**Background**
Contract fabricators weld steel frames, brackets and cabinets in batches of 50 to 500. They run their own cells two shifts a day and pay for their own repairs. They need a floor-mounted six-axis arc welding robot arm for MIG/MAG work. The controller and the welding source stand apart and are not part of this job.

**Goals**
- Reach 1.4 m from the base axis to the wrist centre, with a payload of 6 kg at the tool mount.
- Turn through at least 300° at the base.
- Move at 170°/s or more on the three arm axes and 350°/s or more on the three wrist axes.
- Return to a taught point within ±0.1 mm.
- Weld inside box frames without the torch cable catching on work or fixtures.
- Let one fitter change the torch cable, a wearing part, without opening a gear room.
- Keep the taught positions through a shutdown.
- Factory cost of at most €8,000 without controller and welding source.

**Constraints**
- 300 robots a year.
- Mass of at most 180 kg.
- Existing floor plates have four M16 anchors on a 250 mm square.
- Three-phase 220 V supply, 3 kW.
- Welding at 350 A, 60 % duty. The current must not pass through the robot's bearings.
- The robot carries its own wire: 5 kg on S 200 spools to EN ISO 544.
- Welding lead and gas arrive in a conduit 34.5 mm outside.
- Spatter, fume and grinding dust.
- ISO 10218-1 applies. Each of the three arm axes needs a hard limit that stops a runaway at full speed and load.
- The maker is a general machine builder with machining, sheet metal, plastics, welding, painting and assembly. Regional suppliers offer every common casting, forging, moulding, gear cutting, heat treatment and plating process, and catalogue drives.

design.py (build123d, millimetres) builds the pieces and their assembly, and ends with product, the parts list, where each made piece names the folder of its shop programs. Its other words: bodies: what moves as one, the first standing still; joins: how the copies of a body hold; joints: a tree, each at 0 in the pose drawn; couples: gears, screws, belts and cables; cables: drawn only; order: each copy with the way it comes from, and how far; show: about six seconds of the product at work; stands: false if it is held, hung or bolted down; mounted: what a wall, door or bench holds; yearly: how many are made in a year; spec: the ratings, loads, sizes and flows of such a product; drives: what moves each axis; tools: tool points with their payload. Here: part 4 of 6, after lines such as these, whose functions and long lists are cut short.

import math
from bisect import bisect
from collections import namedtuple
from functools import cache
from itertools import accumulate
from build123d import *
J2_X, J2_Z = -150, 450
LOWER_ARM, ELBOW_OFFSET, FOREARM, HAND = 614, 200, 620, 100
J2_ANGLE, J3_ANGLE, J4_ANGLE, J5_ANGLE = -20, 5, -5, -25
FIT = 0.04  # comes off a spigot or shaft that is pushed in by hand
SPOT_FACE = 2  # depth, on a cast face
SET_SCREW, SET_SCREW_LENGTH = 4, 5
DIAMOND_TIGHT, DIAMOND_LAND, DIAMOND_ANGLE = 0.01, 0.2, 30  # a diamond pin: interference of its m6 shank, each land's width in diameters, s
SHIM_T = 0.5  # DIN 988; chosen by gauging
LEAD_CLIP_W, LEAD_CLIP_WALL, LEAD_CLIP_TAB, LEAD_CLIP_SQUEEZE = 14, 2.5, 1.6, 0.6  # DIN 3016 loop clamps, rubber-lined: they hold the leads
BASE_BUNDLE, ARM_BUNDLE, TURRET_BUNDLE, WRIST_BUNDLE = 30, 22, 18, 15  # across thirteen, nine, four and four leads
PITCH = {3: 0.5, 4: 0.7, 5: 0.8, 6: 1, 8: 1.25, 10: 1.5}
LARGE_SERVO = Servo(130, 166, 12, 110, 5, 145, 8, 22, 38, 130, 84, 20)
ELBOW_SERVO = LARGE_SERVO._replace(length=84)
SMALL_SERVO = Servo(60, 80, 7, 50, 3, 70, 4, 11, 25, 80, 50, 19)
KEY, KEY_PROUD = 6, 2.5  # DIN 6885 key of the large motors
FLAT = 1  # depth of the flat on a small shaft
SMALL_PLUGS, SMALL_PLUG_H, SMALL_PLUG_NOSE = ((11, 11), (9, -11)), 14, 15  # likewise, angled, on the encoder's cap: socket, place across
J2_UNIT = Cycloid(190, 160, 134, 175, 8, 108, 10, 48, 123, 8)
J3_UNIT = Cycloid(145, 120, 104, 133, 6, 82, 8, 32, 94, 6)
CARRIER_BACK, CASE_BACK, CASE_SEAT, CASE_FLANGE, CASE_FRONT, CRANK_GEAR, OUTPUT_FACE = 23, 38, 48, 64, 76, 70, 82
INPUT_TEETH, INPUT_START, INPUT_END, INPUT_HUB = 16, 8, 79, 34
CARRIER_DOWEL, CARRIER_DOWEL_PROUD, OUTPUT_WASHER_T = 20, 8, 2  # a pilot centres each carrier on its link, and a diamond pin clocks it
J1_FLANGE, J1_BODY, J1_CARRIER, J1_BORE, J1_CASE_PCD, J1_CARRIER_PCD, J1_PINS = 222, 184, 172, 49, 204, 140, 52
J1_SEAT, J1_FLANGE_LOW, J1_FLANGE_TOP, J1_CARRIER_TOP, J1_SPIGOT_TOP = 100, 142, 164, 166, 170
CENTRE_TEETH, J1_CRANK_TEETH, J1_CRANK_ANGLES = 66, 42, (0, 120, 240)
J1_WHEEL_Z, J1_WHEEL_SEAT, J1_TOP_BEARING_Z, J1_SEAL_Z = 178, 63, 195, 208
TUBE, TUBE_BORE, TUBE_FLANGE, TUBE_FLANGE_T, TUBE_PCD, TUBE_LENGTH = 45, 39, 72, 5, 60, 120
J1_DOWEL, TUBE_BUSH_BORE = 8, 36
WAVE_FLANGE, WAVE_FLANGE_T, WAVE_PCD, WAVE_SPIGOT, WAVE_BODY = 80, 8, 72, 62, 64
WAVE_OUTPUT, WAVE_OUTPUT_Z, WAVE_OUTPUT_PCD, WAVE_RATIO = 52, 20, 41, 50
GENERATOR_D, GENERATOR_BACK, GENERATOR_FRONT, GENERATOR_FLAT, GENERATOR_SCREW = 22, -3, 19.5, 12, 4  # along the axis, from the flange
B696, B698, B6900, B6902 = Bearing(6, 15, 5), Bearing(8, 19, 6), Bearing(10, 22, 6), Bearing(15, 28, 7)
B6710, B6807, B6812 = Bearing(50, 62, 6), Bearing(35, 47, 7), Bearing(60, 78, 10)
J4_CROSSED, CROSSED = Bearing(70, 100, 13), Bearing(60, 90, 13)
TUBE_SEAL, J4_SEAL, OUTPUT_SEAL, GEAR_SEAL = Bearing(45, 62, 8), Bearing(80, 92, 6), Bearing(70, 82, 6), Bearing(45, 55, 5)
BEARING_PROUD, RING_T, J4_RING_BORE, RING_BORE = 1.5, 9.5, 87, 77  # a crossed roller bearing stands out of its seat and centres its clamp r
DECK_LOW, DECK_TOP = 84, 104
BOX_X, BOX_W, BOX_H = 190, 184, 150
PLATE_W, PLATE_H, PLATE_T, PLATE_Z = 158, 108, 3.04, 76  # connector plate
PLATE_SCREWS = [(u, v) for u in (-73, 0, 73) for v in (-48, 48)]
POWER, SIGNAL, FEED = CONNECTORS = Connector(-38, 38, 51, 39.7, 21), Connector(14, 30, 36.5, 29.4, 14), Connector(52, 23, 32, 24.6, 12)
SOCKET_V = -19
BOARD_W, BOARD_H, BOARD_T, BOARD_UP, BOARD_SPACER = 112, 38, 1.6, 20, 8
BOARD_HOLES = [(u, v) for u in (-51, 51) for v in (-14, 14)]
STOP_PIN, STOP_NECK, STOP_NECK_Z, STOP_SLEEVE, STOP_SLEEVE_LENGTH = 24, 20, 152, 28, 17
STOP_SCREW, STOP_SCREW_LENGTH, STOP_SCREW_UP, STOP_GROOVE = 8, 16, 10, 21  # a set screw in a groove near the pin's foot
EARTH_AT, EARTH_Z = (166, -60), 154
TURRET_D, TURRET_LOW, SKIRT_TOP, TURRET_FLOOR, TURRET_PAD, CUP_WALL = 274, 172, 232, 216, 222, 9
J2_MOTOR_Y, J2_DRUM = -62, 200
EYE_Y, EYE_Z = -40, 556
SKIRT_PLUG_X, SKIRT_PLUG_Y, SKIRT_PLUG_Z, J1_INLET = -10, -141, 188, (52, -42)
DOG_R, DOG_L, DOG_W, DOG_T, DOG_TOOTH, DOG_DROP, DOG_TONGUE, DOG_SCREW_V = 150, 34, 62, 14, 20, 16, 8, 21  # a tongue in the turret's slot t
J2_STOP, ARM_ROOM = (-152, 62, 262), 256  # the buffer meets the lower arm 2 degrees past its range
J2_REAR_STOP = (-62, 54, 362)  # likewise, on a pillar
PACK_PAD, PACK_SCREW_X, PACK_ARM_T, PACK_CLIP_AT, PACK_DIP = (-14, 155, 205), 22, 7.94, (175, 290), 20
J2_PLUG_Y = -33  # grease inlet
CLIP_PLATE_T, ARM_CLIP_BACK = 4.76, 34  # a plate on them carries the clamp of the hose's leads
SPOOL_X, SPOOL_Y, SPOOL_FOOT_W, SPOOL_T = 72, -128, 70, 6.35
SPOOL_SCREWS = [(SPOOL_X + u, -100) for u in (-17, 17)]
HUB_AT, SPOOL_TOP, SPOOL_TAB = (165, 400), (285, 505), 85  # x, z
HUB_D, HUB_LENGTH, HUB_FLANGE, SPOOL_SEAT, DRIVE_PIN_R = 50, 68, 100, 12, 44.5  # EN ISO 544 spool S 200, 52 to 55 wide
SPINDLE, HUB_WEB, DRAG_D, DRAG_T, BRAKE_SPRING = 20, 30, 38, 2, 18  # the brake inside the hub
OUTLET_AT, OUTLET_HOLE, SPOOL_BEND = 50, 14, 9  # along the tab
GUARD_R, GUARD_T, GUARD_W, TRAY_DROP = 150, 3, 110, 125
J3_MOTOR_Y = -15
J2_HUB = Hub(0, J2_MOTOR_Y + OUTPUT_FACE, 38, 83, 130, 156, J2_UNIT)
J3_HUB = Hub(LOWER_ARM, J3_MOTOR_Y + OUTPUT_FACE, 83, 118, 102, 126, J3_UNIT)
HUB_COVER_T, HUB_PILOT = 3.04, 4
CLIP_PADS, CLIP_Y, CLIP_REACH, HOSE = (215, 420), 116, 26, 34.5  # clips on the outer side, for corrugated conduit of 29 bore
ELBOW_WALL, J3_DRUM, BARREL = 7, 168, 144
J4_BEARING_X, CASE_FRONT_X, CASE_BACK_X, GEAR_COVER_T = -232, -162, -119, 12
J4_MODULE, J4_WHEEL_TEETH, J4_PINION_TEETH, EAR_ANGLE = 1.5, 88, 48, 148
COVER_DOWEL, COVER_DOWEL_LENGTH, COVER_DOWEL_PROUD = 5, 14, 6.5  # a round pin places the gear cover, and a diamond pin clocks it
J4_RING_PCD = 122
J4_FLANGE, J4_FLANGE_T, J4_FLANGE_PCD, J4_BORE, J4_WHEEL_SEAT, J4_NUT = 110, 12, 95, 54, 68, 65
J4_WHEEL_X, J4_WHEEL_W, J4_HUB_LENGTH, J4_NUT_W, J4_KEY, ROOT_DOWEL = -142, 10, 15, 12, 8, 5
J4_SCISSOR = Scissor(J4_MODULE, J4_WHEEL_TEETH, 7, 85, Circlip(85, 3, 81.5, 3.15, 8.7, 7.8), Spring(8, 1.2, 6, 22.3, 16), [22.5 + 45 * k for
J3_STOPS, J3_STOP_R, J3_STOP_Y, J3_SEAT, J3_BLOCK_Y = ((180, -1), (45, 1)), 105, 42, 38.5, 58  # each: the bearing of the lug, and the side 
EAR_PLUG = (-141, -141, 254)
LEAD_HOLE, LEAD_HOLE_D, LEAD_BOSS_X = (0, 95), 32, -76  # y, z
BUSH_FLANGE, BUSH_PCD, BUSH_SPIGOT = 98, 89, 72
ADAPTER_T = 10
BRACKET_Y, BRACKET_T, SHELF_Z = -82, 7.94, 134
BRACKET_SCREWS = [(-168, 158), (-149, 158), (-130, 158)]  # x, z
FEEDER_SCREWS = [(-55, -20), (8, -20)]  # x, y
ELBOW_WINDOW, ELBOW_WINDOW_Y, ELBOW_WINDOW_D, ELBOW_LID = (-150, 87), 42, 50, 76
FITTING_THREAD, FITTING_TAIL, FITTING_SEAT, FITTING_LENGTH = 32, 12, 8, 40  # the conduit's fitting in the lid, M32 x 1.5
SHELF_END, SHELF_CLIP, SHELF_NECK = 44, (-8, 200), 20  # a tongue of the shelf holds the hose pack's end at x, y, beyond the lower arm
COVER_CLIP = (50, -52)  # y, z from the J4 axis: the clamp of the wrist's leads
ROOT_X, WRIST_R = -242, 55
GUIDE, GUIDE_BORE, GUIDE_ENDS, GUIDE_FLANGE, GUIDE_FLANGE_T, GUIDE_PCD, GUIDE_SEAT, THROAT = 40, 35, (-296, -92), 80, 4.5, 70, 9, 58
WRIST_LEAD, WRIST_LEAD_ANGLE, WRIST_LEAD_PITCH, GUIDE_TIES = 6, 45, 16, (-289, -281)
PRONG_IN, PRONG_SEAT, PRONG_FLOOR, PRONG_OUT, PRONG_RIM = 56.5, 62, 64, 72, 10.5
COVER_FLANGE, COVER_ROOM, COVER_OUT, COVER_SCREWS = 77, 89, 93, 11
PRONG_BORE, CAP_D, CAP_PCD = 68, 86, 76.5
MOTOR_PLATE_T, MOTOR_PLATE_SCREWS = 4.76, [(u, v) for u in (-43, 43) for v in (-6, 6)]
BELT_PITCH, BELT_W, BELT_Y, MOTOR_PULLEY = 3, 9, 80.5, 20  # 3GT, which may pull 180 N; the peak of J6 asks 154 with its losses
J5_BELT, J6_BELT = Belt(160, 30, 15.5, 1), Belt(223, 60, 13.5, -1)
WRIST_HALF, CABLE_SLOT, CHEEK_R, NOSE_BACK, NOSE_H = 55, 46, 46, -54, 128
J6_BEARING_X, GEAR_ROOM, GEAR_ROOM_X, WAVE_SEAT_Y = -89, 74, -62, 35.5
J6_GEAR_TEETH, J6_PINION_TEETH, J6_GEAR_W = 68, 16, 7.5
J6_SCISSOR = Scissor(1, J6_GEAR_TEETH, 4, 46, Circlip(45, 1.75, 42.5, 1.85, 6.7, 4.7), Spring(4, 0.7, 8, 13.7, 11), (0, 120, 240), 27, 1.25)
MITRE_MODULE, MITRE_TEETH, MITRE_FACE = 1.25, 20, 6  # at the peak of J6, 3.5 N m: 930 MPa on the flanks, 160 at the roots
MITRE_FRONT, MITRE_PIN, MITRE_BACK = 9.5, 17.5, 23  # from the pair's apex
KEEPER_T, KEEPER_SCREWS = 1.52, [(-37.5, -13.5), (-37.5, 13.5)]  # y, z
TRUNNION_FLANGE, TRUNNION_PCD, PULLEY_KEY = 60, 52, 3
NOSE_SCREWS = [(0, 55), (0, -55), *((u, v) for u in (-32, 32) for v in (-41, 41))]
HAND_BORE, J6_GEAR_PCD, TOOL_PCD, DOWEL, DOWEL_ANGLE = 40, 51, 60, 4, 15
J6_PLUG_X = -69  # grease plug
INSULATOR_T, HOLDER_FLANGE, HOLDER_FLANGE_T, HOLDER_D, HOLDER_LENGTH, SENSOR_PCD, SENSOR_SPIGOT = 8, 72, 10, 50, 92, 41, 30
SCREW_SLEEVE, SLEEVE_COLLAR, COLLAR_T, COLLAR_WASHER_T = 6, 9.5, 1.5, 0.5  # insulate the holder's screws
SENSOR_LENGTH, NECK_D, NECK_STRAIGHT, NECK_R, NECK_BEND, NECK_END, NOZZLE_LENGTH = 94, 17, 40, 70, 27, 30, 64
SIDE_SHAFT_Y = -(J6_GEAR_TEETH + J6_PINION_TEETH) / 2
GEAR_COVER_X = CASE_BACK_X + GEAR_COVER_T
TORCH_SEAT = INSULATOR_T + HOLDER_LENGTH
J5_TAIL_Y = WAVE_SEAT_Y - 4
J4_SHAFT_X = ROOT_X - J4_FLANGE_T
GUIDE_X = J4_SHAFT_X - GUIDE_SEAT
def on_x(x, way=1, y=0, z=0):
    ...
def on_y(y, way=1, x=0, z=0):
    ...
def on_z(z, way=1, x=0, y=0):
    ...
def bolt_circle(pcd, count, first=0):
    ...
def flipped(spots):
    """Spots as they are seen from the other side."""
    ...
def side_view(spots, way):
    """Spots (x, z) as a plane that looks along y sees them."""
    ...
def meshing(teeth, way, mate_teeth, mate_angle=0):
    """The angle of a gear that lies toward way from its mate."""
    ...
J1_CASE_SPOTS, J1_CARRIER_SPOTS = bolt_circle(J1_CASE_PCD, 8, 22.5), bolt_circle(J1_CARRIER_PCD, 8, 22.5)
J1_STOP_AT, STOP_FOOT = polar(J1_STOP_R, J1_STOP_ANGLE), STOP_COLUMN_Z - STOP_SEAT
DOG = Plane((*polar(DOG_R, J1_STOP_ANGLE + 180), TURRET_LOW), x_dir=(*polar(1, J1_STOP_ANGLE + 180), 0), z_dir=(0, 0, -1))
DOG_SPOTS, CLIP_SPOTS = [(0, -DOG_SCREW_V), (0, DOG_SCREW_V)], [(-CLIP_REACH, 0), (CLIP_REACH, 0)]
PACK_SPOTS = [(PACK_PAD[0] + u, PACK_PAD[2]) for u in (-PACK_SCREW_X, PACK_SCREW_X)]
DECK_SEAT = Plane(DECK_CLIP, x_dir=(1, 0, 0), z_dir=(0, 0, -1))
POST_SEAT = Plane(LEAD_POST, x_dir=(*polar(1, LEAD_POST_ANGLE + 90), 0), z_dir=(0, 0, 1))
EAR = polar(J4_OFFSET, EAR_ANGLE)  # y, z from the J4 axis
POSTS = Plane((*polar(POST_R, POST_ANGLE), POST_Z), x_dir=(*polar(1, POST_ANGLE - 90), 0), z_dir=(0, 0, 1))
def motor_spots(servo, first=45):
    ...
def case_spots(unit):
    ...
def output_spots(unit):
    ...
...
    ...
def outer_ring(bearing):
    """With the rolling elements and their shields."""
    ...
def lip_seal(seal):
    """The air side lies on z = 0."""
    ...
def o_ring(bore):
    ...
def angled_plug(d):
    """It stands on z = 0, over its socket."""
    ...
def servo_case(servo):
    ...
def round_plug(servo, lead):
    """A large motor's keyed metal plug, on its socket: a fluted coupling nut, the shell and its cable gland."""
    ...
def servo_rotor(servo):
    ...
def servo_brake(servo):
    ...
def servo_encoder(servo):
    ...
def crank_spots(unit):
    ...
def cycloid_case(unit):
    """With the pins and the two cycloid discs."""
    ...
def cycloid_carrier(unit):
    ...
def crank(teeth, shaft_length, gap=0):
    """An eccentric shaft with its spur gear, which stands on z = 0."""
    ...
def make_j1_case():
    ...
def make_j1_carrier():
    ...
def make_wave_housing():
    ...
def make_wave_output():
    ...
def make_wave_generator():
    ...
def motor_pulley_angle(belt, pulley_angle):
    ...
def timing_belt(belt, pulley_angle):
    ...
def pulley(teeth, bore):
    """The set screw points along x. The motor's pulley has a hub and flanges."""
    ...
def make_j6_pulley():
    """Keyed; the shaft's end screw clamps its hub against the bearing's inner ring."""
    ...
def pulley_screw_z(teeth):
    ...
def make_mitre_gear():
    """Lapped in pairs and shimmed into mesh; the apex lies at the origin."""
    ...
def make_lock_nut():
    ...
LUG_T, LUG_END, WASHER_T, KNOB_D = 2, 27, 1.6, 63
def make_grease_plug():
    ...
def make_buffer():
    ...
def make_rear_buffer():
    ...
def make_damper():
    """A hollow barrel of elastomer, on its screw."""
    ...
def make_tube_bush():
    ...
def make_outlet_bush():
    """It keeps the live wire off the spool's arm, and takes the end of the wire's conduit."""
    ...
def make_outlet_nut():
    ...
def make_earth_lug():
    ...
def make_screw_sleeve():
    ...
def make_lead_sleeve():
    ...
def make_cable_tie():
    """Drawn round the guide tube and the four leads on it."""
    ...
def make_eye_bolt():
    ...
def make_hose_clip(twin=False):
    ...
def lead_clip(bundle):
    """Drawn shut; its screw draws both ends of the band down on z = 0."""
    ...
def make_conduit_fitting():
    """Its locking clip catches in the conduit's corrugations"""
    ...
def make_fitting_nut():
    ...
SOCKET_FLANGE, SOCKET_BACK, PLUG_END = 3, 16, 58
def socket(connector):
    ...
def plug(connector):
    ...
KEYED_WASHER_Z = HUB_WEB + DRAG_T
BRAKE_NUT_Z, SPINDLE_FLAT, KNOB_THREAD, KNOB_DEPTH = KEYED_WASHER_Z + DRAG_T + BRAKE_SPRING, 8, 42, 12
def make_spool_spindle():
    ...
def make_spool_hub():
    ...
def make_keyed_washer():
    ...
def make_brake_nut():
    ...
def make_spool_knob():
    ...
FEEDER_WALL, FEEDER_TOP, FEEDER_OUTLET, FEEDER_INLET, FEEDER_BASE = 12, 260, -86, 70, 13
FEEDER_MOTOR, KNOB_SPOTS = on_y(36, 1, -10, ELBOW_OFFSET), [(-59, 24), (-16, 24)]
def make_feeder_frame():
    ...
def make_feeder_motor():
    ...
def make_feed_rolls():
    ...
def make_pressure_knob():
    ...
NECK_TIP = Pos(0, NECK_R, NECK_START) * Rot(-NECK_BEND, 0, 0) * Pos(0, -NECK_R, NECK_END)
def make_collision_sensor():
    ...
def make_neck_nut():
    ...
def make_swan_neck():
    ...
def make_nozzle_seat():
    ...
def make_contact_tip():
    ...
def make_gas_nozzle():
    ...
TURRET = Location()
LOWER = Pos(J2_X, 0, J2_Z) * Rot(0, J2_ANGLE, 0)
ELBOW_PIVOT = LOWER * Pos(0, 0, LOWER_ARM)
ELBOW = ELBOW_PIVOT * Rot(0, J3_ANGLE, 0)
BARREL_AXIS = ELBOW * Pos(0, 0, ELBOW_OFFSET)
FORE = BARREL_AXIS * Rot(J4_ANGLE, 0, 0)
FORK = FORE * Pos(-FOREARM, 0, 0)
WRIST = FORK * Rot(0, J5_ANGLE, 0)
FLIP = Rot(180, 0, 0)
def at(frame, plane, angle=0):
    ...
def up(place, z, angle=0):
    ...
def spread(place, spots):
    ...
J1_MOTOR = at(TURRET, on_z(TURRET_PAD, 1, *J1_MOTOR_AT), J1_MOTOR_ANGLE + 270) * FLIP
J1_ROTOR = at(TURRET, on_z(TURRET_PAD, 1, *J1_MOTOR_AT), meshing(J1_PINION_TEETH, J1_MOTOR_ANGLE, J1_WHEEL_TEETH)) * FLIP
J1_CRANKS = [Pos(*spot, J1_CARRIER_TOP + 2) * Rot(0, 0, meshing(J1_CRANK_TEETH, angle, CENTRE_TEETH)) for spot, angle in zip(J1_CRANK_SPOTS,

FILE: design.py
J2_CASE, J2_CARRIER = at(TURRET, on_y(J2_MOTOR_Y, 1, J2_X, J2_Z)), at(LOWER, on_y(J2_MOTOR_Y))
J3_CASE, J3_CARRIER = at(ELBOW, on_y(J3_MOTOR_Y)), at(ELBOW_PIVOT, on_y(J3_MOTOR_Y))
J3_MOTOR = up(J3_CASE, 0, 90)


def cranks(carrier, unit):
    return [carrier * Pos(*spot, CRANK_GEAR) * Rot(0, 0, meshing(unit.crank_teeth, angle, INPUT_TEETH)) for spot, angle in zip(crank_spots(unit), (90, 270))]


J2_CRANKS, J3_CRANKS = cranks(J2_CARRIER, J2_UNIT), cranks(J3_CARRIER, J3_UNIT)
J4, J4_SHAFT = at(BARREL_AXIS, on_x(0)), at(FORE, on_x(0))
J4_RING = at(BARREL_AXIS, on_x(J4_BEARING_X + BEARING_PROUD, -1))
J4_EAR = J4 * Pos(*EAR, GEAR_COVER_X + WAVE_FLANGE_T)
J4_WAVE = J4_EAR * FLIP
J4_OUTPUT = up(J4_EAR, 0, meshing(J4_PINION_TEETH, EAR_ANGLE, J4_WHEEL_TEETH, J4_ANGLE + scissor_turn(J4_SCISSOR) / 2)) * FLIP
J4_MOTOR = up(J4_WAVE, -ADAPTER_T, 90)
J5_HUB, J5_WAVE = at(FORK, on_y(0)), at(WRIST, on_y(WAVE_SEAT_Y))
J5_INPUT = up(J5_HUB, 0, -90)
NEAR_CAP, TRUNNION = at(FORK, on_y(0, -1)), at(WRIST, on_y(0, -1))
J6 = at(WRIST, on_x(0, -1))
SIDE_TURN = meshing(J6_PINION_TEETH, 180, J6_GEAR_TEETH, scissor_turn(J6_SCISSOR) / 2) % (360 / J6_PINION_TEETH)
SIDE_SHAFT = at(WRIST, on_x(0, -1, SIDE_SHAFT_Y), 180 + SIDE_TURN)
J6_INPUT_TURN = 180 / MITRE_TEETH - SIDE_TURN + 90
J6_INPUT = up(TRUNNION, 0, J6_INPUT_TURN)
PULLEY_ANGLES = {J5_BELT: J5_BELT.slope - 90, J6_BELT: J6_INPUT_TURN - J5_ANGLE - J6_BELT.slope}  # as each belt sees its driven pulley
BELTS = {belt: at(FORK, on_y(belt.side * BELT_Y, belt.side), -belt.side * belt.slope) for belt in PULLEY_ANGLES}
MOTORS = {belt: at(FORE, on_y(belt.side * PRONG_SEAT, belt.side, *motor_place(belt))) for belt in BELTS}
MOTOR_PULLEYS = {belt: BELTS[belt] * Pos(belt_centres(belt), 0) * Rot(0, 0, motor_pulley_angle(belt, angle)) for belt, angle in PULLEY_ANGLES.items()}
ROTORS = {belt: up(place, PRONG_SEAT - BELT_Y) for belt, place in MOTOR_PULLEYS.items()}
SMALL_MOTORS = [J4_MOTOR, *MOTORS.values()]
SMALL_ROTORS = [J4_MOTOR, ROTORS[J5_BELT], ROTORS[J6_BELT]]
TOOL = up(J6, HAND)
TORCH = up(TOOL, TORCH_SEAT)
PLATE = at(TURRET, on_x(BOX_X, z=PLATE_Z))
BOARD = PLATE * Pos(0, BOARD_UP, PLATE_T - BOARD_SPACER) * FLIP
SPOOL = at(TURRET, on_y(SPOOL_Y - SPOOL_T, -1, *HUB_AT))
LIDS = [at(LOWER, on_y(hub.top, z=hub.z)) for hub in (J2_HUB, J3_HUB)] + [at(ELBOW, on_y(ELBOW_WINDOW_Y, 1, *ELBOW_WINDOW))]
CLIPS, CLIP_PLATE, FITTING = [at(LOWER, on_y(CLIP_Y, z=z)) for z in CLIP_PADS], at(TURRET, POSTS), up(LIDS[2], HUB_COVER_T)
TURRET_CLIP, PACK_CLIP, END_CLIP = up(CLIP_PLATE, CLIP_PLATE_T), at(TURRET, on_y(PACK_PAD[1] + PACK_ARM_T, 1, *PACK_CLIP_AT), PACK_DIP - 90), ELBOW * Pos(*SHELF_CLIP, SHELF_Z)
LEAD_CLIPS = {BASE_BUNDLE: at(TURRET, DECK_SEAT), ARM_BUNDLE: TURRET_CLIP * Pos(0, -ARM_CLIP_BACK), TURRET_BUNDLE: at(TURRET, POST_SEAT),
              WRIST_BUNDLE: up(J4 * Pos(*COVER_CLIP), GEAR_COVER_X, 180)}
LEAD_CLIP_SCREWS = {bundle: [place * Pos(*clip_screw(bundle), LEAD_CLIP_TAB)] for bundle, place in LEAD_CLIPS.items()}
OUTLET = Pos(SPOOL_TOP[0], SPOOL_Y - SPOOL_T - SPOOL_BEND - OUTLET_AT, SPOOL_TOP[1] + SPOOL_BEND + SPOOL_T)
SOCKETS = [up(PLATE, PLATE_T) * Pos(connector.u, SOCKET_V) for connector in CONNECTORS]
LEAD_SLEEVE, EARTH = at(ELBOW, on_x(LEAD_BOSS_X, 1, *LEAD_HOLE)), at(TURRET, on_z(EARTH_Z, 1, *EARTH_AT), -45)
PLUGS = [at(TURRET, on_z(TURRET_FLOOR, 1, *J1_INLET)), at(TURRET, on_y(SKIRT_PLUG_Y, -1, SKIRT_PLUG_X, SKIRT_PLUG_Z)),
         *(at(LOWER, on_y(hub.floor + SPOT_FACE, z=hub.z)) for hub in (J2_HUB, J3_HUB)), at(ELBOW, on_x(J3_DRUM / 2 - 1, y=2)),
         at(TURRET, on_x(J2_X - J2_DRUM / 2 + 1, -1, J2_PLUG_Y, J2_Z)), *spread(up(J4, GEAR_COVER_X), J4_PLUG_SPOTS), at(WRIST, on_y(WRIST_HALF, 1, J6_PLUG_X)),
         at(ELBOW, on_y(EAR_PLUG[1], -1, *EAR_PLUG[::2]))]
J1_STOP, STOP_DOG, BUFFER = Pos(*J1_STOP_AT, STOP_FOOT), up(at(TURRET, DOG), -DOG_T - DOG_TONGUE), at(TURRET, on_x(J2_STOP[0], -1, *J2_STOP[1:]))
STOP_SET_SCREW = at(J1_STOP, on_x(STOP_GROOVE / 2 + STOP_SCREW_LENGTH, z=STOP_SCREW_UP))
DAMPERS = [at(ELBOW, damper_seat(stop)) for stop in J3_STOPS]
CARRIER_DOWELS = [Pos(J1_CARRIER_PCD / 2, 0, J1_SEAT + CARRIER_DOWEL_PROUD - CARRIER_DOWEL),
                  *(carrier * Pos(unit.out_pcd / 2, 0, OUTPUT_FACE + CARRIER_DOWEL_PROUD - CARRIER_DOWEL) for carrier, unit in ((J2_CARRIER, J2_UNIT), (J3_CARRIER, J3_UNIT)))]
COVER_DOWELS = [up(place, COVER_DOWEL_PROUD - COVER_DOWEL_LENGTH, EAR_ANGLE + 90) for place in spread(up(J4, CASE_BACK_X), GEAR_DOWEL_SPOTS)]  # x runs from one to the other
TUBE_BUSHES = [Pos(0, 0, J1_SEAT) * FLIP, Pos(0, 0, J1_SEAT + TUBE_LENGTH)]
OUTPUT_WASHERS = spread(at(LOWER, on_y(J2_HUB.floor)), output_spots(J2_UNIT))
GUARD_WASHERS = spread(at(TURRET, on_y(SPOOL_Y + GUARD_T)), side_view(GUARD_SCREWS, 1))
HOLDER_WASHERS = spread(up(TOOL, INSULATOR_T + HOLDER_FLANGE_T + COLLAR_T), bolt_circle(TOOL_PCD, 6))
TOOL_DOWELS = (spread(up(TOOL, -DOWEL_SEAT), FLANGE_DOWEL) + spread(up(TOOL, INSULATOR_T + DOWEL_SEAT - DOWEL_LENGTH), HOLDER_DOWEL)
               + spread(up(TORCH, -DOWEL_SEAT), dowel_spot(SENSOR_PCD)))
MOTOR_PLUGS, ENCODER_PLUGS = ([motor * Pos(0, v, -SMALL_SERVO.length - SMALL_SERVO.cap_l) * FLIP for motor in SMALL_MOTORS] for _, v in SMALL_PLUGS)
FEEDER_WASHERS = spread(at(ELBOW, on_z(SHELF_Z - BRACKET_T, -1)), flipped(FEEDER_SCREWS))
B698_PLACES = [up(SIDE_SHAFT, z) for z in SIDE_BEARINGS]
B696_PLACES = [up(J6_INPUT, J6_TAIL_BEARING), up(J5_INPUT, J5_TAIL_Y - B696.width)]
KEEPER = up(J6, -GEAR_ROOM_X)
B6812_PLACES = [Pos(0, 0, J1_TOP_BEARING_Z), up(J4, CASE_BACK_X)]
CROSSED_PLACES = [up(J4, J4_BEARING_X), up(J6, J6_GEAR_FRONT)]
MITRES = [SIDE_SHAFT, up(J6_INPUT, -SIDE_SHAFT_Y)]
MITRE_PINS = [at(place, on_x(0, z=MITRE_PIN)) for place in MITRES]
GENERATORS = [up(J4_MOTOR, ADAPTER_T), up(J5_INPUT, WAVE_SEAT_Y)]
J4_FACE, J6_FACE = up(J4_SHAFT, J4_WHEEL_X), up(J6, J6_GEAR_BACK)  # where wheel and scissor gear lie on each other


def spring_places(face, scissor):
    return [at(up(face, 0, angle), on_y(-scissor.spring.fitted / 2, 1, scissor.radius)) for angle in scissor.angles]


def on_flat(place, z, shaft):
    """A set screw whose tip bears on a shaft's flat."""
    return at(place, on_x(shaft / 2 - FLAT + SET_SCREW_LENGTH, z=z))


SET_SCREWS = [on_flat(J5_INPUT, BELT_Y, SMALL_SERVO.shaft), *(on_flat(MOTOR_PULLEYS[belt], pulley_screw_z(MOTOR_PULLEY), SMALL_SERVO.shaft) for belt in BELTS),
              *(on_flat(place, GENERATOR_SCREW, SMALL_SERVO.shaft) for place in GENERATORS)]

# ISO 4762 cap screws: thread, length, body, places. All screws, the set screws and the lock nut go in with threadlocker, but for the earth screw.
SCREWS = {
    "J1 carrier screw": (10, 35, "base", spread(at(TURRET, on_z(DECK_LOW + SPOT_FACE, -1)), J1_CARRIER_SPOTS)),
    "Tube screw": (4, 12, "base", spread(at(TURRET, on_z(J1_SEAT, -1)), bolt_circle(TUBE_PCD, 4))),
    "Plate screw": (4, 10, "base", spread(up(PLATE, PLATE_T), PLATE_SCREWS)),
    "Socket screw": (3, 6, "base", spread(up(PLATE, PLATE_T + SOCKET_FLANGE), SOCKET_SCREWS)),
    "Board screw": (3, 6, "base", spread(up(BOARD, BOARD_T), BOARD_HOLES)),
    "Earth screw": (8, 16, "base", [up(EARTH, LUG_T)]),
    "Base clamp screw": (5, 10, "base", LEAD_CLIP_SCREWS[BASE_BUNDLE]),
    "J1 case screw": (8, 35, "turret", spread(at(TURRET, on_z(J1_FLANGE_LOW, -1)), J1_CASE_SPOTS)),
    "J1 motor screw": (8, 25, "turret", spread(up(J1_MOTOR, -LARGE_SERVO.flange) * FLIP, motor_spots(LARGE_SERVO))),
    "J1 pinion screw": (5, 16, "J1 rotor", [up(J1_ROTOR, J1_PINION_END)]),
    "J2 case screw": (8, 30, "turret", spread(up(J2_CASE, CASE_FLANGE), case_spots(J2_UNIT))),
    "J2 motor screw": (8, 25, "turret", spread(up(J2_CASE, -LARGE_SERVO.flange) * FLIP, motor_spots(LARGE_SERVO))),
    "J2 gear screw": (5, 50, "J2 rotor", [up(J2_CARRIER, INPUT_END)]),
    "Dog screw": (8, 20, "turret", spread(up(STOP_DOG, DOG_TONGUE + DOG_T - 8.5), DOG_SPOTS)),
    "Turret clip screw": (5, 16, "turret", spread(up(TURRET_CLIP, 2), CLIP_SPOTS)),
    "Turret clamp screw": (5, 8, "turret", LEAD_CLIP_SCREWS[ARM_BUNDLE] + LEAD_CLIP_SCREWS[TURRET_BUNDLE]),
    "Pack arm screw": (8, 20, "turret", spread(at(TURRET, on_y(PACK_PAD[1] + PACK_ARM_T)), side_view(PACK_SPOTS, 1))),
    "Pack clip screw": (5, 10, "turret", spread(up(PACK_CLIP, 2), CLIP_SPOTS)),
    "Spool foot screw": (8, 20, "turret", spread(Pos(0, 0, TURRET_PAD + SPOOL_T), SPOOL_SCREWS)),
    "Spool hub screw": (10, 25, "turret", [up(SPOOL, -SPOOL_T) * FLIP]),
    "Guard screw": (5, 10, "turret", [up(place, 1) for place in GUARD_WASHERS]),
    "J2 output screw": (10, 35, "lower arm", [up(place, OUTPUT_WASHER_T) for place in OUTPUT_WASHERS]),
    "J3 output screw": (8, 30, "lower arm", spread(at(ELBOW_PIVOT, on_y(J3_HUB.floor)), output_spots(J3_UNIT))),
    "Lid screw": (4, 10, "lower arm", [place for lid, hub in zip(LIDS, (J2_HUB, J3_HUB)) for place in spread(up(lid, HUB_COVER_T), cover_spots(hub.cover))]),
    "Clip screw": (5, 10, "lower arm", [place for clip in CLIPS for place in spread(up(clip, 2), CLIP_SPOTS)]),
    "J3 case screw": (6, 30, "elbow", spread(up(J3_CASE, CASE_FLANGE), case_spots(J3_UNIT))),
    "J3 motor screw": (8, 25, "elbow", spread(up(J3_CASE, -ELBOW_SERVO.flange) * FLIP, motor_spots(ELBOW_SERVO))),
    "J3 gear screw": (5, 50, "J3 rotor", [up(J3_CARRIER, INPUT_END)]),
    "Harness lid screw": (4, 10, "elbow", spread(up(LIDS[2], HUB_COVER_T), cover_spots(ELBOW_LID))),
    "J4 ring screw": (5, 12, "elbow", spread(up(J4_RING, RING_T - 5.5), bolt_circle(J4_RING_PCD, 6))),

    "Gear cover screw": (4, 16, "elbow", spread(up(J4, GEAR_COVER_X - 4.5), GEAR_COVER_SPOTS)),
    "Bush screw": (4, 12, "elbow", spread(up(J4, GEAR_COVER_X + BUSH_T), bolt_circle(BUSH_PCD, 4, 45))),
    "J4 reducer screw": (3, 20, "elbow", spread(up(J4_WAVE, 4.5 - ADAPTER_T) * FLIP, bolt_circle(WAVE_PCD, 8, 22.5))),
    "J4 motor screw": (4, 16, "elbow", spread(up(J4_MOTOR, -SMALL_SERVO.flange) * FLIP, motor_spots(SMALL_SERVO))),
    "J4 pinion screw": (4, 20, "J4 pinion", spread(up(J4_OUTPUT, WAVE_OUTPUT_Z + 14), bolt_circle(WAVE_OUTPUT_PCD, 6))),
    "Bracket screw": (6, 20, "elbow", spread(at(ELBOW, on_y(BRACKET_Y - BRACKET_T, -1)), BRACKET_SCREWS)),
    "Feeder screw": (8, 20, "elbow", [up(place, WASHER_T) for place in FEEDER_WASHERS]),
    "End clip screw": (5, 10, "elbow", spread(up(END_CLIP, 2), CLIP_SPOTS)),
    "Elbow clamp screw": (5, 8, "elbow", LEAD_CLIP_SCREWS[WRIST_BUNDLE]),
    "Guide screw": (4, 10, "forearm", spread(up(J4_SHAFT, GUIDE_X + GUIDE_FLANGE_T), GUIDE_SPOTS)),
    "Root screw": (6, 16, "forearm", spread(up(J4_SHAFT, ROOT_X - 6.5), bolt_circle(J4_FLANGE_PCD, 8, 22.5))),
    "J5 motor screw": (4, 12, "forearm", spread(up(MOTORS[J5_BELT], -SMALL_SERVO.flange) * FLIP, motor_spots(SMALL_SERVO))),
    "J6 motor screw": (4, 12, "forearm", spread(up(MOTORS[J6_BELT], -SMALL_SERVO.flange) * FLIP, motor_spots(SMALL_SERVO))),
    "J5 plate screw": (4, 12, "forearm", spread(up(MOTORS[J5_BELT], MOTOR_PLATE_T), MOTOR_PLATE_SCREWS)),
    "J6 plate screw": (4, 12, "forearm", spread(up(MOTORS[J6_BELT], MOTOR_PLATE_T), MOTOR_PLATE_SCREWS)),
    "J5 hub screw": (4, 8, "forearm", spread(up(J5_HUB, J5_HUB_Y - CAP_SINK), bolt_circle(CAP_PCD, 6, 30))),
    "J5 output screw": (4, 16, "forearm", spread(up(J5_HUB, J5_HUB_Y - CAP_SINK), bolt_circle(WAVE_OUTPUT_PCD, 6))),
    "Bearing cap screw": (4, 8, "forearm", spread(up(NEAR_CAP, J5_HUB_Y - CAP_SINK), bolt_circle(CAP_PCD, 6, 30))),
    "Near cover screw": (4, 12, "forearm", spread(at(FORE, on_y(-COVER_FLANGE, -1)), side_view(COVER_SPOTS, -1))),
    "Far cover screw": (4, 12, "forearm", spread(at(FORE, on_y(COVER_FLANGE)), side_view(COVER_SPOTS, 1))),
    "J5 reducer screw": (3, 16, "wrist", spread(up(J5_WAVE, WAVE_FLANGE_T), bolt_circle(WAVE_PCD, 8, 22.5))),
    "Trunnion screw": (3, 10, "wrist", spread(up(TRUNNION, WRIST_HALF + 2.8), bolt_circle(TRUNNION_PCD, 6, 30))),
    "Keeper screw": (4, 8, "wrist", spread(up(KEEPER, KEEPER_T), KEEPER_SCREWS)),
    "Wrist cap screw": (4, 12, "wrist", spread(up(J6, RING_T - CAP_SINK - J6_BEARING_X - BEARING_PROUD), NOSE_SCREWS)),
    "Flange screw": (4, 25, "flange", spread(up(TOOL, -5), bolt_circle(J6_GEAR_PCD, 6, 30))),
    "Holder screw": (4, 25, "flange", [up(place, COLLAR_WASHER_T) for place in HOLDER_WASHERS]),
    "Sensor screw": (4, 20, "flange", spread(up(TORCH, 13), bolt_circle(SENSOR_PCD, 4, 45))),
}


def screws(name):
    size, length, _, places = SCREWS[name]
    return [place * cap_screw(size, length) for place in places]


if __name__ == "__main__":
    input_gear, motor_plate, j4_spring, j6_spring = make_input_gear(), make_motor_plate(), make_j4_gear_spring(), make_j6_gear_spring()
    assembly = Compound(children=[
        Location() * make_base(),  # Base-1
        Location() * make_j1_carrier(),  # J1 carrier-1
        *[place * crank(J1_CRANK_TEETH, J1_CARRIER_TOP - J1_SEAT - 24, 2) for place in J1_CRANKS],  # J1 crank
        Location() * make_j1_case(),  # J1 case-1
        Pos(0, 0, J1_SEAT) * make_cable_tube(),  # Cable tube-1
        *[place * make_tube_bush() for place in TUBE_BUSHES],  # Tube bush
        CARRIER_DOWELS[0] * diamond_pin(J1_DOWEL, CARRIER_DOWEL, CARRIER_DOWEL_PROUD),  # J1 dowel-1
        CARRIER_DOWELS[1] * diamond_pin(J2_UNIT.dowel, CARRIER_DOWEL, CARRIER_DOWEL_PROUD),  # J2 dowel-1
        CARRIER_DOWELS[2] * diamond_pin(J3_UNIT.dowel, CARRIER_DOWEL, CARRIER_DOWEL_PROUD),  # J3 dowel-1
        Pos(0, 0, CENTRE_GEAR_Z) * make_centre_gear(),  # Centre gear-1
        Pos(0, 0, J1_WHEEL_Z) * make_j1_wheel(),  # J1 wheel-1
        at(TURRET, on_x(J1_WHEEL_SEAT / 2 - KEY + KEY_PROUD, z=J1_WHEEL_Z + J1_WHEEL_HUB / 2)) * parallel_key(KEY, KEY, 14),  # J1 key-1
        Pos(0, 0, CENTRE_GEAR_Z) * outer_ring(B6710),  # 6710 outer ring-1
        Pos(0, 0, CENTRE_GEAR_Z) * inner_ring(B6710),  # 6710 inner ring-1
        *[place * outer_ring(B6812) for place in B6812_PLACES],  # 6812 outer ring
        *[place * inner_ring(B6812) for place in B6812_PLACES],  # 6812 inner ring
        Pos(0, 0, J1_SEAL_Z + TUBE_SEAL.width) * FLIP * lip_seal(TUBE_SEAL),  # Tube seal-1
        J1_ROTOR * make_j1_pinion(),  # J1 pinion-1
        PLATE * make_connector_plate(),  # Connector plate-1
        SOCKETS[0] * socket(POWER),  # Power socket-1
        SOCKETS[1] * socket(SIGNAL),  # Signal socket-1
        SOCKETS[2] * socket(FEED),  # Feeder socket-1
        SOCKETS[0] * plug(POWER),  # Power plug-1
        SOCKETS[1] * plug(SIGNAL),  # Signal plug-1
        SOCKETS[2] * plug(FEED),  # Feeder plug-1
        *[place * FLIP * plain_ring(3, 4.2, BOARD_SPACER) for place in spread(up(PLATE, PLATE_T), SPACER_SPOTS)],  # Board spacer
        BOARD * make_battery_board(),  # Battery board-1
        J1_STOP * make_stop_pin(),  # Stop pin-1
        Pos(*J1_STOP_AT, STOP_NECK_Z) * plain_ring(STOP_NECK - 0.5, STOP_SLEEVE, STOP_SLEEVE_LENGTH),  # Stop sleeve-1
        STOP_SET_SCREW * set_screw(STOP_SCREW, STOP_SCREW_LENGTH),  # Stop screw-1
        STOP_DOG * make_stop_dog(),  # Stop dog-1
        *[place * make_damper() for place in DAMPERS],  # Damper
        LEAD_CLIPS[BASE_BUNDLE] * lead_clip(BASE_BUNDLE),  # Base lead clamp-1
        LEAD_CLIPS[ARM_BUNDLE] * lead_clip(ARM_BUNDLE),  # Arm lead clamp-1
        LEAD_CLIPS[TURRET_BUNDLE] * lead_clip(TURRET_BUNDLE),  # Turret lead clamp-1
        LEAD_CLIPS[WRIST_BUNDLE] * lead_clip(WRIST_BUNDLE),  # Wrist lead clamp-1
        CLIP_PLATE * make_clip_plate(),  # Clip plate-1
        TURRET * make_pack_arm(),  # Pack arm-1
        EARTH * make_earth_lug(),  # Earth lug-1
        BUFFER * make_buffer(),  # Buffer-1
        Pos(*J2_REAR_STOP) * make_rear_buffer(),  # Rear buffer-1
        TURRET * make_turret(),  # Turret-1
        *[place * servo_case(LARGE_SERVO) for place in (J1_MOTOR, J2_CASE)],  # Large motor
        *[place * servo_rotor(LARGE_SERVO) for place in (J1_ROTOR, J2_CARRIER)],  # Large rotor
        *[place * servo_brake(LARGE_SERVO) for place in (J1_MOTOR, J2_CASE)],  # Large brake
        *[place * servo_encoder(LARGE_SERVO) for place in (J1_MOTOR, J2_CASE)],  # Large encoder
        *[place * round_plug(LARGE_SERVO, 0) for place in (J1_MOTOR, J2_CASE)],  # Large power plug
        *[place * round_plug(LARGE_SERVO, 1) for place in (J1_MOTOR, J2_CASE)],  # Large encoder plug
        *[place * input_gear for place in (J2_CARRIER, J3_CARRIER)],  # Input gear
        J2_CASE * cycloid_case(J2_UNIT),  # J2 case-1
        J2_CARRIER * cycloid_carrier(J2_UNIT),  # J2 carrier-1
        *[place * crank(J2_UNIT.crank_teeth, CRANK_GEAR - 46) for place in J2_CRANKS],  # J2 crank
        up(J2_CARRIER, OUTPUT_FACE - 0.8) * o_ring(J2_UNIT.o_ring),  # J2 O-ring-1
        Pos(J2_X, EYE_Y, EYE_Z) * make_eye_bolt(),  # Eye bolt-1
        *[place * make_grease_plug() for place in PLUGS],  # Grease plug
        TURRET * make_spool_arm(),  # Spool arm-1
        TURRET * make_spool_guard(),  # Spool guard-1
        *[place * plain_ring(5.3, 15, 1) for place in GUARD_WASHERS],  # Guard washer
        OUTLET * make_outlet_bush(),  # Outlet bush-1
        up(OUTLET, -SPOOL_T) * FLIP * make_outlet_nut(),  # Outlet nut-1
        SPOOL * make_spool_spindle(),  # Spool spindle-1
        SPOOL * make_spool_hub(),  # Spool hub-1
        up(SPOOL, HUB_WEB) * plain_ring(SPINDLE, DRAG_D, DRAG_T),  # Drag washer-1
        up(SPOOL, KEYED_WASHER_Z) * make_keyed_washer(),  # Keyed washer-1
        up(SPOOL, KEYED_WASHER_Z + DRAG_T) * plain_ring(23, 28, BRAKE_SPRING),  # Brake spring-1
        up(SPOOL, BRAKE_NUT_Z) * make_brake_nut(),  # Brake nut-1
        up(SPOOL, HUB_LENGTH) * make_spool_knob(),  # Spool knob-1
        LOWER * make_lower_arm(),  # Lower arm-1
        *[place * plain_ring(10.5, 20, OUTPUT_WASHER_T) for place in OUTPUT_WASHERS],  # Output washer
        LIDS[0] * make_shoulder_lid(),  # Shoulder lid-1
        LIDS[1] * make_elbow_lid(),  # Elbow lid-1
        *[place * make_hose_clip() for place in (TURRET_CLIP, PACK_CLIP, END_CLIP)],  # Hose clip
        *[place * make_hose_clip(twin=True) for place in CLIPS],  # Twin clip
        J3_CASE * cycloid_case(J3_UNIT),  # J3 case-1
        J3_CARRIER * cycloid_carrier(J3_UNIT),  # J3 carrier-1
        *[place * crank(J3_UNIT.crank_teeth, CRANK_GEAR - 46) for place in J3_CRANKS],  # J3 crank
        up(J3_CARRIER, OUTPUT_FACE - 0.8) * o_ring(J3_UNIT.o_ring),  # J3 O-ring-1
        ELBOW * make_elbow_housing(),  # Elbow housing-1
        J3_MOTOR * servo_case(ELBOW_SERVO),  # Elbow motor-1
        J3_CARRIER * servo_rotor(ELBOW_SERVO),  # Elbow rotor-1
        J3_MOTOR * servo_brake(ELBOW_SERVO),  # Elbow brake-1
        J3_MOTOR * servo_encoder(ELBOW_SERVO),  # Elbow encoder-1
        J3_MOTOR * round_plug(ELBOW_SERVO, 0),  # Elbow power plug-1
        J3_MOTOR * round_plug(ELBOW_SERVO, 1),  # Elbow encoder plug-1
        LIDS[2] * make_harness_lid(),  # Harness lid-1
        FITTING * make_conduit_fitting(),  # Conduit fitting-1
        LIDS[2] * FLIP * make_fitting_nut(),  # Fitting nut-1
        LEAD_SLEEVE * make_lead_sleeve(),  # Lead sleeve-1
        CROSSED_PLACES[0] * outer_ring(J4_CROSSED),  # J4 bearing outer ring-1
        CROSSED_PLACES[0] * inner_ring(J4_CROSSED),  # J4 bearing inner ring-1
        CROSSED_PLACES[1] * outer_ring(CROSSED),  # Crossed roller outer ring-1
        CROSSED_PLACES[1] * inner_ring(CROSSED),  # Crossed roller inner ring-1
        J4_RING * make_j4_ring(),  # J4 ring-1
        up(J4_RING, RING_T) * FLIP * lip_seal(J4_SEAL),  # J4 seal-1
        up(J6, RING_T - J6_BEARING_X - BEARING_PROUD) * FLIP * lip_seal(OUTPUT_SEAL),  # Output seal-1
        up(J4_SHAFT, J4_SHAFT_X) * make_j4_shaft(),  # J4 shaft-1
        J4_SHAFT * Pos(J4_FLANGE_PCD / 2, 0, J4_SHAFT_X + CARRIER_DOWEL_PROUD - CARRIER_DOWEL) * diamond_pin(ROOT_DOWEL, CARRIER_DOWEL, CARRIER_DOWEL_PROUD),  # Root dowel-1
        up(J4, J4_BEARING_X + J4_CROSSED.width) * make_j4_spacer(),  # J4 spacer-1
        at(J4_SHAFT, on_x(J4_WHEEL_SEAT / 2 - 4, z=J4_KEY_X)) * parallel_key(J4_KEY, 7, 20),  # J4 key-1
        up(J4_SHAFT, J4_HUB_X) * make_j4_wheel(),  # J4 wheel-1
        up(J4_FACE, -J4_SCISSOR.width, scissor_turn(J4_SCISSOR)) * make_j4_scissor_gear(),  # J4 scissor gear-1
        *[place * j4_spring for place in spring_places(J4_FACE, J4_SCISSOR)],  # J4 gear spring
        up(J4_FACE, -J4_SCISSOR.width - J4_SCISSOR.circlip.slot) * circlip(J4_SCISSOR.circlip),  # J4 circlip-1
        up(J4, J4_NUT_X) * make_lock_nut(),  # Lock nut-1
        up(J4, CASE_BACK_X) * make_gear_cover(),  # Gear cover-1
        COVER_DOWELS[0] * dowel(COVER_DOWEL, COVER_DOWEL_LENGTH),  # Cover dowel-1
        COVER_DOWELS[1] * diamond_pin(COVER_DOWEL, COVER_DOWEL_LENGTH, COVER_DOWEL_PROUD),  # Cover diamond pin-1
        up(J4, GEAR_COVER_X) * make_guide_bush(),  # Guide bush-1
        up(J4_SHAFT, GUIDE_X) * make_guide_tube(),  # Guide tube-1
        *[up(J4_SHAFT, x) * make_cable_tie() for x in GUIDE_TIES],  # Cable tie
        *[place * make_wave_housing() for place in (J4_WAVE, J5_WAVE)],  # Wave housing
        *[place * make_wave_output() for place in (J4_OUTPUT, up(J5_HUB, WAVE_SEAT_Y))],  # Wave output
        *[place * make_wave_generator() for place in GENERATORS],  # Wave generator
        up(J4_OUTPUT, WAVE_OUTPUT_Z) * make_j4_pinion(),  # J4 pinion-1
        J4_WAVE * make_motor_adapter(),  # Motor adapter-1
        *[place * servo_case(SMALL_SERVO) for place in SMALL_MOTORS],  # Small motor
        *[place * servo_rotor(SMALL_SERVO) for place in SMALL_ROTORS],  # Small rotor
        *[place * servo_brake(SMALL_SERVO) for place in SMALL_MOTORS],  # Small brake
        *[place * servo_encoder(SMALL_SERVO) for place in SMALL_MOTORS],  # Small encoder
        *[place * angled_plug(SMALL_PLUGS[0][0]) for place in MOTOR_PLUGS],  # Motor plug
        *[place * angled_plug(SMALL_PLUGS[1][0]) for place in ENCODER_PLUGS],  # Encoder plug
        ELBOW * make_feeder_bracket(),  # Feeder bracket-1
        *[place * plain_ring(8.4, 16, WASHER_T) for place in FEEDER_WASHERS],  # Feeder washer
        ELBOW * make_feeder_frame(),  # Feeder frame-1
        at(ELBOW, FEEDER_MOTOR) * make_feeder_motor(),  # Feeder motor-1
        ELBOW * make_feed_rolls(),  # Feed rolls-1
        ELBOW * Pos(*KNOB_SPOTS[0], FEEDER_TOP) * make_pressure_knob(),  # Front pressure knob-1
        ELBOW * Pos(*KNOB_SPOTS[1], FEEDER_TOP) * make_pressure_knob(),  # Rear pressure knob-1
        FORE * make_forearm(),  # Forearm-1
        FORE * make_near_cover(),  # Near cover-1
        FORE * make_far_cover(),  # Far cover-1
        *[place * motor_plate for place in MOTORS.values()],  # Motor plate
        *[place * pulley(MOTOR_PULLEY, SMALL_SERVO.shaft) for place in MOTOR_PULLEYS.values()],  # Motor pulley
        BELTS[J5_BELT] * timing_belt(J5_BELT, PULLEY_ANGLES[J5_BELT]),  # J5 belt-1
        BELTS[J6_BELT] * timing_belt(J6_BELT, PULLEY_ANGLES[J6_BELT]),  # J6 belt-1
        up(J5_INPUT, BELT_Y) * pulley(J5_BELT.pulley, SMALL_SERVO.shaft),  # J5 pulley-1
        up(J6_INPUT, BELT_Y) * make_j6_pulley(),  # J6 pulley-1
        at(J6_INPUT, on_x(B6900.bore / 2 - PULLEY_KEY_SEAT, z=PULLEY_KEY_Y)) * parallel_key(PULLEY_KEY, PULLEY_KEY, PULLEY_KEY_LENGTH),  # Pulley key-1
        up(J6_INPUT, PULLEY_FLOOR) * plain_ring(4.3, 12, 1),  # Pulley washer-1
        up(J6_INPUT, PULLEY_FLOOR + 1) * make_button_screw(),  # Pulley screw-1
        J5_HUB * make_j5_hub(),  # J5 hub-1
        J5_HUB * Pos(CAP_PCD / 2, 0, PRONG_IN + 0.5) * dowel(DOWEL, DOWEL_LENGTH),  # Hub dowel-1
        up(J5_HUB, PRONG_SEAT) * outer_ring(B6902),  # 6902 outer ring-1
        up(J5_HUB, PRONG_SEAT) * inner_ring(B6902),  # 6902 inner ring-1
        J5_INPUT * make_j5_pulley_shaft(),  # J5 pulley shaft-1
        NEAR_CAP * make_bearing_cap(),  # Bearing cap-1
        up(NEAR_CAP, TRUNNION_BEARING) * outer_ring(B6807),  # 6807 outer ring-1
        up(NEAR_CAP, TRUNNION_BEARING) * inner_ring(B6807),  # 6807 inner ring-1
        WRIST * make_wrist_body(),  # Wrist body-1
        TRUNNION * make_trunnion(),  # Trunnion-1
        J6_INPUT * make_j6_pulley_shaft(),  # J6 pulley shaft-1
        *[place * make_mitre_gear() for place in MITRES],  # Mitre gear
        *[place * make_spring_pin() for place in MITRE_PINS],  # Mitre pin
        *[place * outer_ring(B696) for place in B696_PLACES],  # 696 outer ring
        *[place * inner_ring(B696) for place in B696_PLACES],  # 696 inner ring
        *[place * outer_ring(B698) for place in B698_PLACES],  # 698 outer ring
        *[place * inner_ring(B698) for place in B698_PLACES],  # 698 inner ring
        up(J6_INPUT, J6_INPUT_BEARING) * outer_ring(B6900),  # 6900 outer ring-1
        up(J6_INPUT, J6_INPUT_BEARING) * inner_ring(B6900),  # 6900 inner ring-1
        up(J6_INPUT, J6_INPUT_BEARING + B6900.width) * plain_ring(16, B6900.outside - 0.1, SHIM_T),  # Input shim-1
        up(SIDE_SHAFT, MITRE_BACK - SHIM_T) * plain_ring(13, B698.outside - 0.1, SHIM_T),  # Side shim-1
        KEEPER * make_bearing_keeper(),  # Bearing keeper-1
        SIDE_SHAFT * make_side_shaft(),  # Side shaft-1
        up(SIDE_SHAFT, MITRE_BACK + B698.width) * make_bearing_sleeve(),  # Bearing sleeve-1

        *[place * set_screw(SET_SCREW, SET_SCREW_LENGTH) for place in SET_SCREWS],  # Set screw
        up(J6, -GEAR_ROOM_X - GEAR_SEAL.width) * lip_seal(GEAR_SEAL),  # Gear seal-1
        J6 * make_j6_gear(),  # J6 gear-1
        up(J6_FACE, -J6_SCISSOR.width, scissor_turn(J6_SCISSOR)) * make_j6_scissor_gear(),  # J6 scissor gear-1
        *[place * j6_spring for place in spring_places(J6_FACE, J6_SCISSOR)],  # J6 gear spring
        up(J6_FACE, -J6_SCISSOR.width - J6_SCISSOR.circlip.slot) * circlip(J6_SCISSOR.circlip),  # J6 circlip-1
        up(J6, -J6_BEARING_X - BEARING_PROUD) * make_wrist_cap(),  # Wrist cap-1
        J6 * make_tool_flange(),  # Tool flange-1
        *[place * dowel(DOWEL, DOWEL_LENGTH) for place in TOOL_DOWELS],  # Tool dowel
        *[place * plain_ring(4.3, 8, COLLAR_WASHER_T) for place in HOLDER_WASHERS],  # Holder washer
        *[place * make_screw_sleeve() for place in spread(up(TOOL, INSULATOR_T + HOLDER_FLANGE_T), bolt_circle(TOOL_PCD, 6))],  # Screw sleeve
        TOOL * make_insulator(),  # Insulator-1
        TOOL * make_torch_holder(),  # Torch holder-1
        TORCH * make_collision_sensor(),  # Collision sensor-1
        up(TORCH, SENSOR_LENGTH) * make_neck_nut(),  # Neck nut-1
        TORCH * make_swan_neck(),  # Swan neck-1
        TORCH * NECK_TIP * make_nozzle_seat(),  # Nozzle seat-1
        TORCH * NECK_TIP * make_contact_tip(),  # Contact tip-1
        TORCH * NECK_TIP * make_gas_nozzle(),  # Gas nozzle-1
        *screws("J1 carrier screw"),  # J1 carrier screw
        *screws("Tube screw"),  # Tube screw
        *screws("Plate screw"),  # Plate screw
        *screws("Socket screw"),  # Socket screw
        *screws("Board screw"),  # Board screw
        *screws("Earth screw"),  # Earth screw
        *screws("Base clamp screw"),  # Base clamp screw
        *screws("J1 case screw"),  # J1 case screw
        *screws("J1 motor screw"),  # J1 motor screw
        *screws("J1 pinion screw"),  # J1 pinion screw
        *screws("J2 case screw"),  # J2 case screw
        *screws("J2 motor screw"),  # J2 motor screw
        *screws("J2 gear screw"),  # J2 gear screw
        *screws("Dog screw"),  # Dog screw
        *screws("Turret clip screw"),  # Turret clip screw
        *screws("Turret clamp screw"),  # Turret clamp screw
        *screws("Pack arm screw"),  # Pack arm screw
        *screws("Pack clip screw"),  # Pack clip screw
        *screws("Spool foot screw"),  # Spool foot screw
        *screws("Spool hub screw"),  # Spool hub screw
        *screws("Guard screw"),  # Guard screw
        *screws("J2 output screw"),  # J2 output screw
        *screws("J3 output screw"),  # J3 output screw
        *screws("Lid screw"),  # Lid screw
        *screws("Clip screw"),  # Clip screw
        *screws("J3 case screw"),  # J3 case screw
        *screws("J3 motor screw"),  # J3 motor screw
        *screws("J3 gear screw"),  # J3 gear screw
        *screws("Harness lid screw"),  # Harness lid screw
        *screws("J4 ring screw"),  # J4 ring screw
        *screws("Gear cover screw"),  # Gear cover screw
        *screws("Bush screw"),  # Bush screw
        *screws("J4 reducer screw"),  # J4 reducer screw
        *screws("J4 motor screw"),  # J4 motor screw
        *screws("J4 pinion screw"),  # J4 pinion screw
        *screws("Bracket screw"),  # Bracket screw
        *screws("Feeder screw"),  # Feeder screw
        *screws("End clip screw"),  # End clip screw
        *screws("Elbow clamp screw"),  # Elbow clamp screw
        *screws("Guide screw"),  # Guide screw
        *screws("Root screw"),  # Root screw
        *screws("J5 motor screw"),  # J5 motor screw
        *screws("J6 motor screw"),  # J6 motor screw
        *screws("J5 plate screw"),  # J5 plate screw
        *screws("J6 plate screw"),  # J6 plate screw
        *screws("J5 hub screw"),  # J5 hub screw
        *screws("J5 output screw"),  # J5 output screw
        *screws("Bearing cap screw"),  # Bearing cap screw
        *screws("Near cover screw"),  # Near cover screw
        *screws("Far cover screw"),  # Far cover screw
        *screws("J5 reducer screw"),  # J5 reducer screw
        *screws("Trunnion screw"),  # Trunnion screw
        *screws("Keeper screw"),  # Keeper screw
        *screws("Wrist cap screw"),  # Wrist cap screw
        *screws("Flange screw"),  # Flange screw
        *screws("Holder screw"),  # Holder screw
        *screws("Sensor screw"),  # Sensor screw
    ])


# ================================================================ Product

def copies(name, *numbers):
    return [f"{name}-{n}" for n in numbers or range(1, len(SCREWS[name][3]) + 1)]


def firsts(*names):
    return [name if name[-1].isdigit() and "-" in name[-3:] else f"{name}-1" for name in names]


def made(material, finish, *names):
    return {name: {"folder": name.lower().replace(" ", "_"), "material": material, "finish": finish} for name in names}


def bought(name, material, finish, grams, **more):
    return {"bought": name, "material": material, "finish": finish, "grams": grams, **more}


def threads(size, spots, z0, z1, male=False, pitch=None):
    return [{"male": male, "d": size, "pitch": pitch or PITCH[size], "from": [u, v, z0], "to": [u, v, z1]} for u, v in spots]


def radial_thread(z, r0, r1):
    return [{"male": False, "d": SET_SCREW, "pitch": PITCH[SET_SCREW], "from": [r0, 0, z], "to": [r1, 0, z]}]


def servo_pieces(prefix, servo, name, grams):
    end = {} if servo is SMALL_SERVO else {"threads": threads(5, [(0, 0)], servo.shaft_l, servo.shaft_l - 14)}
    plugs = {} if servo is SMALL_SERVO else {f"{prefix} {use} plug": bought(name, "aluminium", "aluminium", weight) for use, weight in (("power", 35), ("encoder", 12))}
    return {**plugs, f"{prefix} motor": bought(name, "aluminium", "#1b1b20 paint", round(0.62 * grams)), f"{prefix} rotor": bought(name, "steel", "bright steel", round(0.25 * grams), **end),
            f"{prefix} brake": bought(name, "steel", "grey steel", round(0.11 * grams)), f"{prefix} encoder": bought(name, "plastic", "green plastic", round(0.02 * grams))}


def cycloid_pieces(joint, unit, name, grams):
    return {f"{joint} case": bought(name, "bearing steel", BLUE, round(0.36 * grams)), f"{joint} crank": bought(name, "bearing steel", "bright steel", round(0.02 * grams)),
            f"{joint} carrier": bought(name, "bearing steel", "grey steel", round(0.6 * grams), threads=threads(unit.out_screw, output_spots(unit), OUTPUT_FACE, OUTPUT_FACE - 20))}


def bearing_pieces(prefix, name, grams):
    return {f"{prefix} outer ring": bought(name, "bearing steel", "ground steel", round(0.62 * grams, 1)), f"{prefix} inner ring": bought(name, "bearing steel", "ground steel", round(0.38 * grams, 1))}


def diamond_piece(d, length, proud, grams):
    return bought(f"diamond locating pin {d} m6 x {length}, head {d - FIT:g} h6 x {proud:g}, lands {DIAMOND_LAND * d:g}, hardened and ground", "bearing steel", "ground steel", grams)


BLUE, BLACK = "#1682f0 paint", "#17171b paint"
J1_REDUCER, WAVE_REDUCER = "hollow cycloidal reducer, size 50, 52 pins, 490 N m", "strain wave reducer, flat unit 17, 50 to 1, 16 N m"
FEEDER, TORCH_UNIT = "four-roll wire feeder 24 V 80 W with encoder, gas valve and insulated foot", "robot MIG torch 350 A with collision sensor"
SMALL_MOTOR = "AC servo motor 60 frame, 220 V 200 W, 0.64 N m at 3000 rpm, 6000 rpm at most, 24 V brake, absolute encoder, rear sockets with angled plugs"
SPOOL_UNIT, OUTLET_UNIT = "wire spool hub 50 mm, insulating, with sprung friction brake", "insulating wire outlet M14 x 1.5 with nut, for wire conduit"
FITTING_UNIT = f"straight fitting M{FITTING_THREAD} x 1.5 for {HOSE} mm corrugated conduit, with locking clip and lock nut"

PIECES = {
    **made("cast iron", BLUE, "Base", "Turret"),
    **made("aluminium A356", BLUE, "Lower arm", "Elbow housing", "Forearm", "Near cover", "Far cover", "Wrist body"),
    **made("alloy steel 42CrMo4", "bright steel", "Input gear", "J1 pinion", "Centre gear", "J1 wheel", "J4 wheel", "J4 scissor gear", "J4 pinion", "Side shaft", "J6 gear", "J6 scissor gear"),
    **made("spring steel", "spring steel", "J4 gear spring", "J6 gear spring"),
    **made("alloy steel 42CrMo4", "blackened steel", "Cable tube", "J4 shaft", "Tool flange"),
    **made("steel C45", "bright steel", "J4 spacer", "J5 pulley shaft", "J6 pulley shaft", "Bearing sleeve", "Trunnion"),
    **made("aluminium 6061-T6", BLUE, "J4 ring", "Gear cover"),
    **made("aluminium 6061-T6", BLACK, "Wrist cap", "Motor adapter"),
    **made("aluminium 6061-T6", "aluminium", "J5 hub", "Bearing cap", "Torch holder"),
    **made("acetal (POM)", "white plastic", "Guide bush", "Guide tube"),
    **made("phenolic laminate", "#8a3c26 plastic", "Insulator"),
    **made("aluminium 5052-H32", BLUE, "Shoulder lid", "Elbow lid", "Harness lid"),
    **made("PET", "clear", "Spool guard"),
    **made("mild steel S235", BLUE, "Connector plate"),
    **made("mild steel S235", "zinc steel", "Motor plate", "Bearing keeper", "Clip plate"),
    **made("structural steel S355", "zinc steel", "Stop pin"),
    **made("steel C45", BLUE, "Stop dog"),
    **made("mild steel S235", "#262b38 paint", "Feeder bracket", "Spool arm", "Pack arm"),
    **made("FR4", "green", "Battery board"),
    **servo_pieces("Large", LARGE_SERVO, "AC servo motor 130 frame, 220 V 1.9 kW, 6 N m at 3000 rpm, 4000 rpm at most, 24 V brake, absolute encoder", 9800),
    **servo_pieces("Elbow", ELBOW_SERVO, "AC servo motor 130 frame, 220 V 1 kW, 3.2 N m, 3000 rpm, 24 V brake, absolute encoder", 6200),
    **servo_pieces("Small", SMALL_SERVO, SMALL_MOTOR, 1300),
    **{name: bought(SMALL_MOTOR, "plastic", "black plastic", 8) for name in ("Motor plug", "Encoder plug")},
    "J1 case": bought(J1_REDUCER, "bearing steel", "grey steel", 4400),
    "J1 crank": bought(J1_REDUCER, "bearing steel", "bright steel", 160),
    "J1 carrier": bought(J1_REDUCER, "bearing steel", "grey steel", 9700,
                         threads=threads(10, J1_CARRIER_SPOTS, J1_SEAT, J1_SEAT + 23) + threads(4, bolt_circle(TUBE_PCD, 4), J1_SEAT + TUBE_FLANGE_T, J1_SEAT + TUBE_FLANGE_T + 10)),
    **cycloid_pieces("J2", J2_UNIT, "cycloidal reducer, size 60, 121 to 1, 600 N m", 9300),
    **cycloid_pieces("J3", J3_UNIT, "cycloidal reducer, size 20, 81 to 1, 167 N m", 4700),
    "Wave housing": bought(WAVE_REDUCER, "alloy steel", "grey steel", 310),
    "Wave output": bought(WAVE_REDUCER, "bearing steel", "bright steel", 170, threads=threads(4, bolt_circle(WAVE_OUTPUT_PCD, 6), WAVE_OUTPUT_Z, WAVE_OUTPUT_Z - 9)),
    "Wave generator": bought(WAVE_REDUCER, "bearing steel", "bright steel", 45, threads=radial_thread(GENERATOR_SCREW, SMALL_SERVO.shaft / 2 - FLAT, GENERATOR_D / 2)),
    **bearing_pieces("J4 bearing", "cross roller ring, 70 bore, 100 outside, 13 wide, preloaded", 350),
    **bearing_pieces("Crossed roller", "cross roller ring, 60 bore, 90 outside, 13 wide, preloaded", 300),
    **bearing_pieces("6812", "thin section bearing 60 x 78 x 10, radial, sealed, 11.4 kN", 105),
    **bearing_pieces("6710", "thin section bearing 50 x 62 x 6, radial, 2.7 kN", 36),
    **bearing_pieces("6807", "thin section bearing 35 x 47 x 7, radial, sealed, 4 kN", 29),
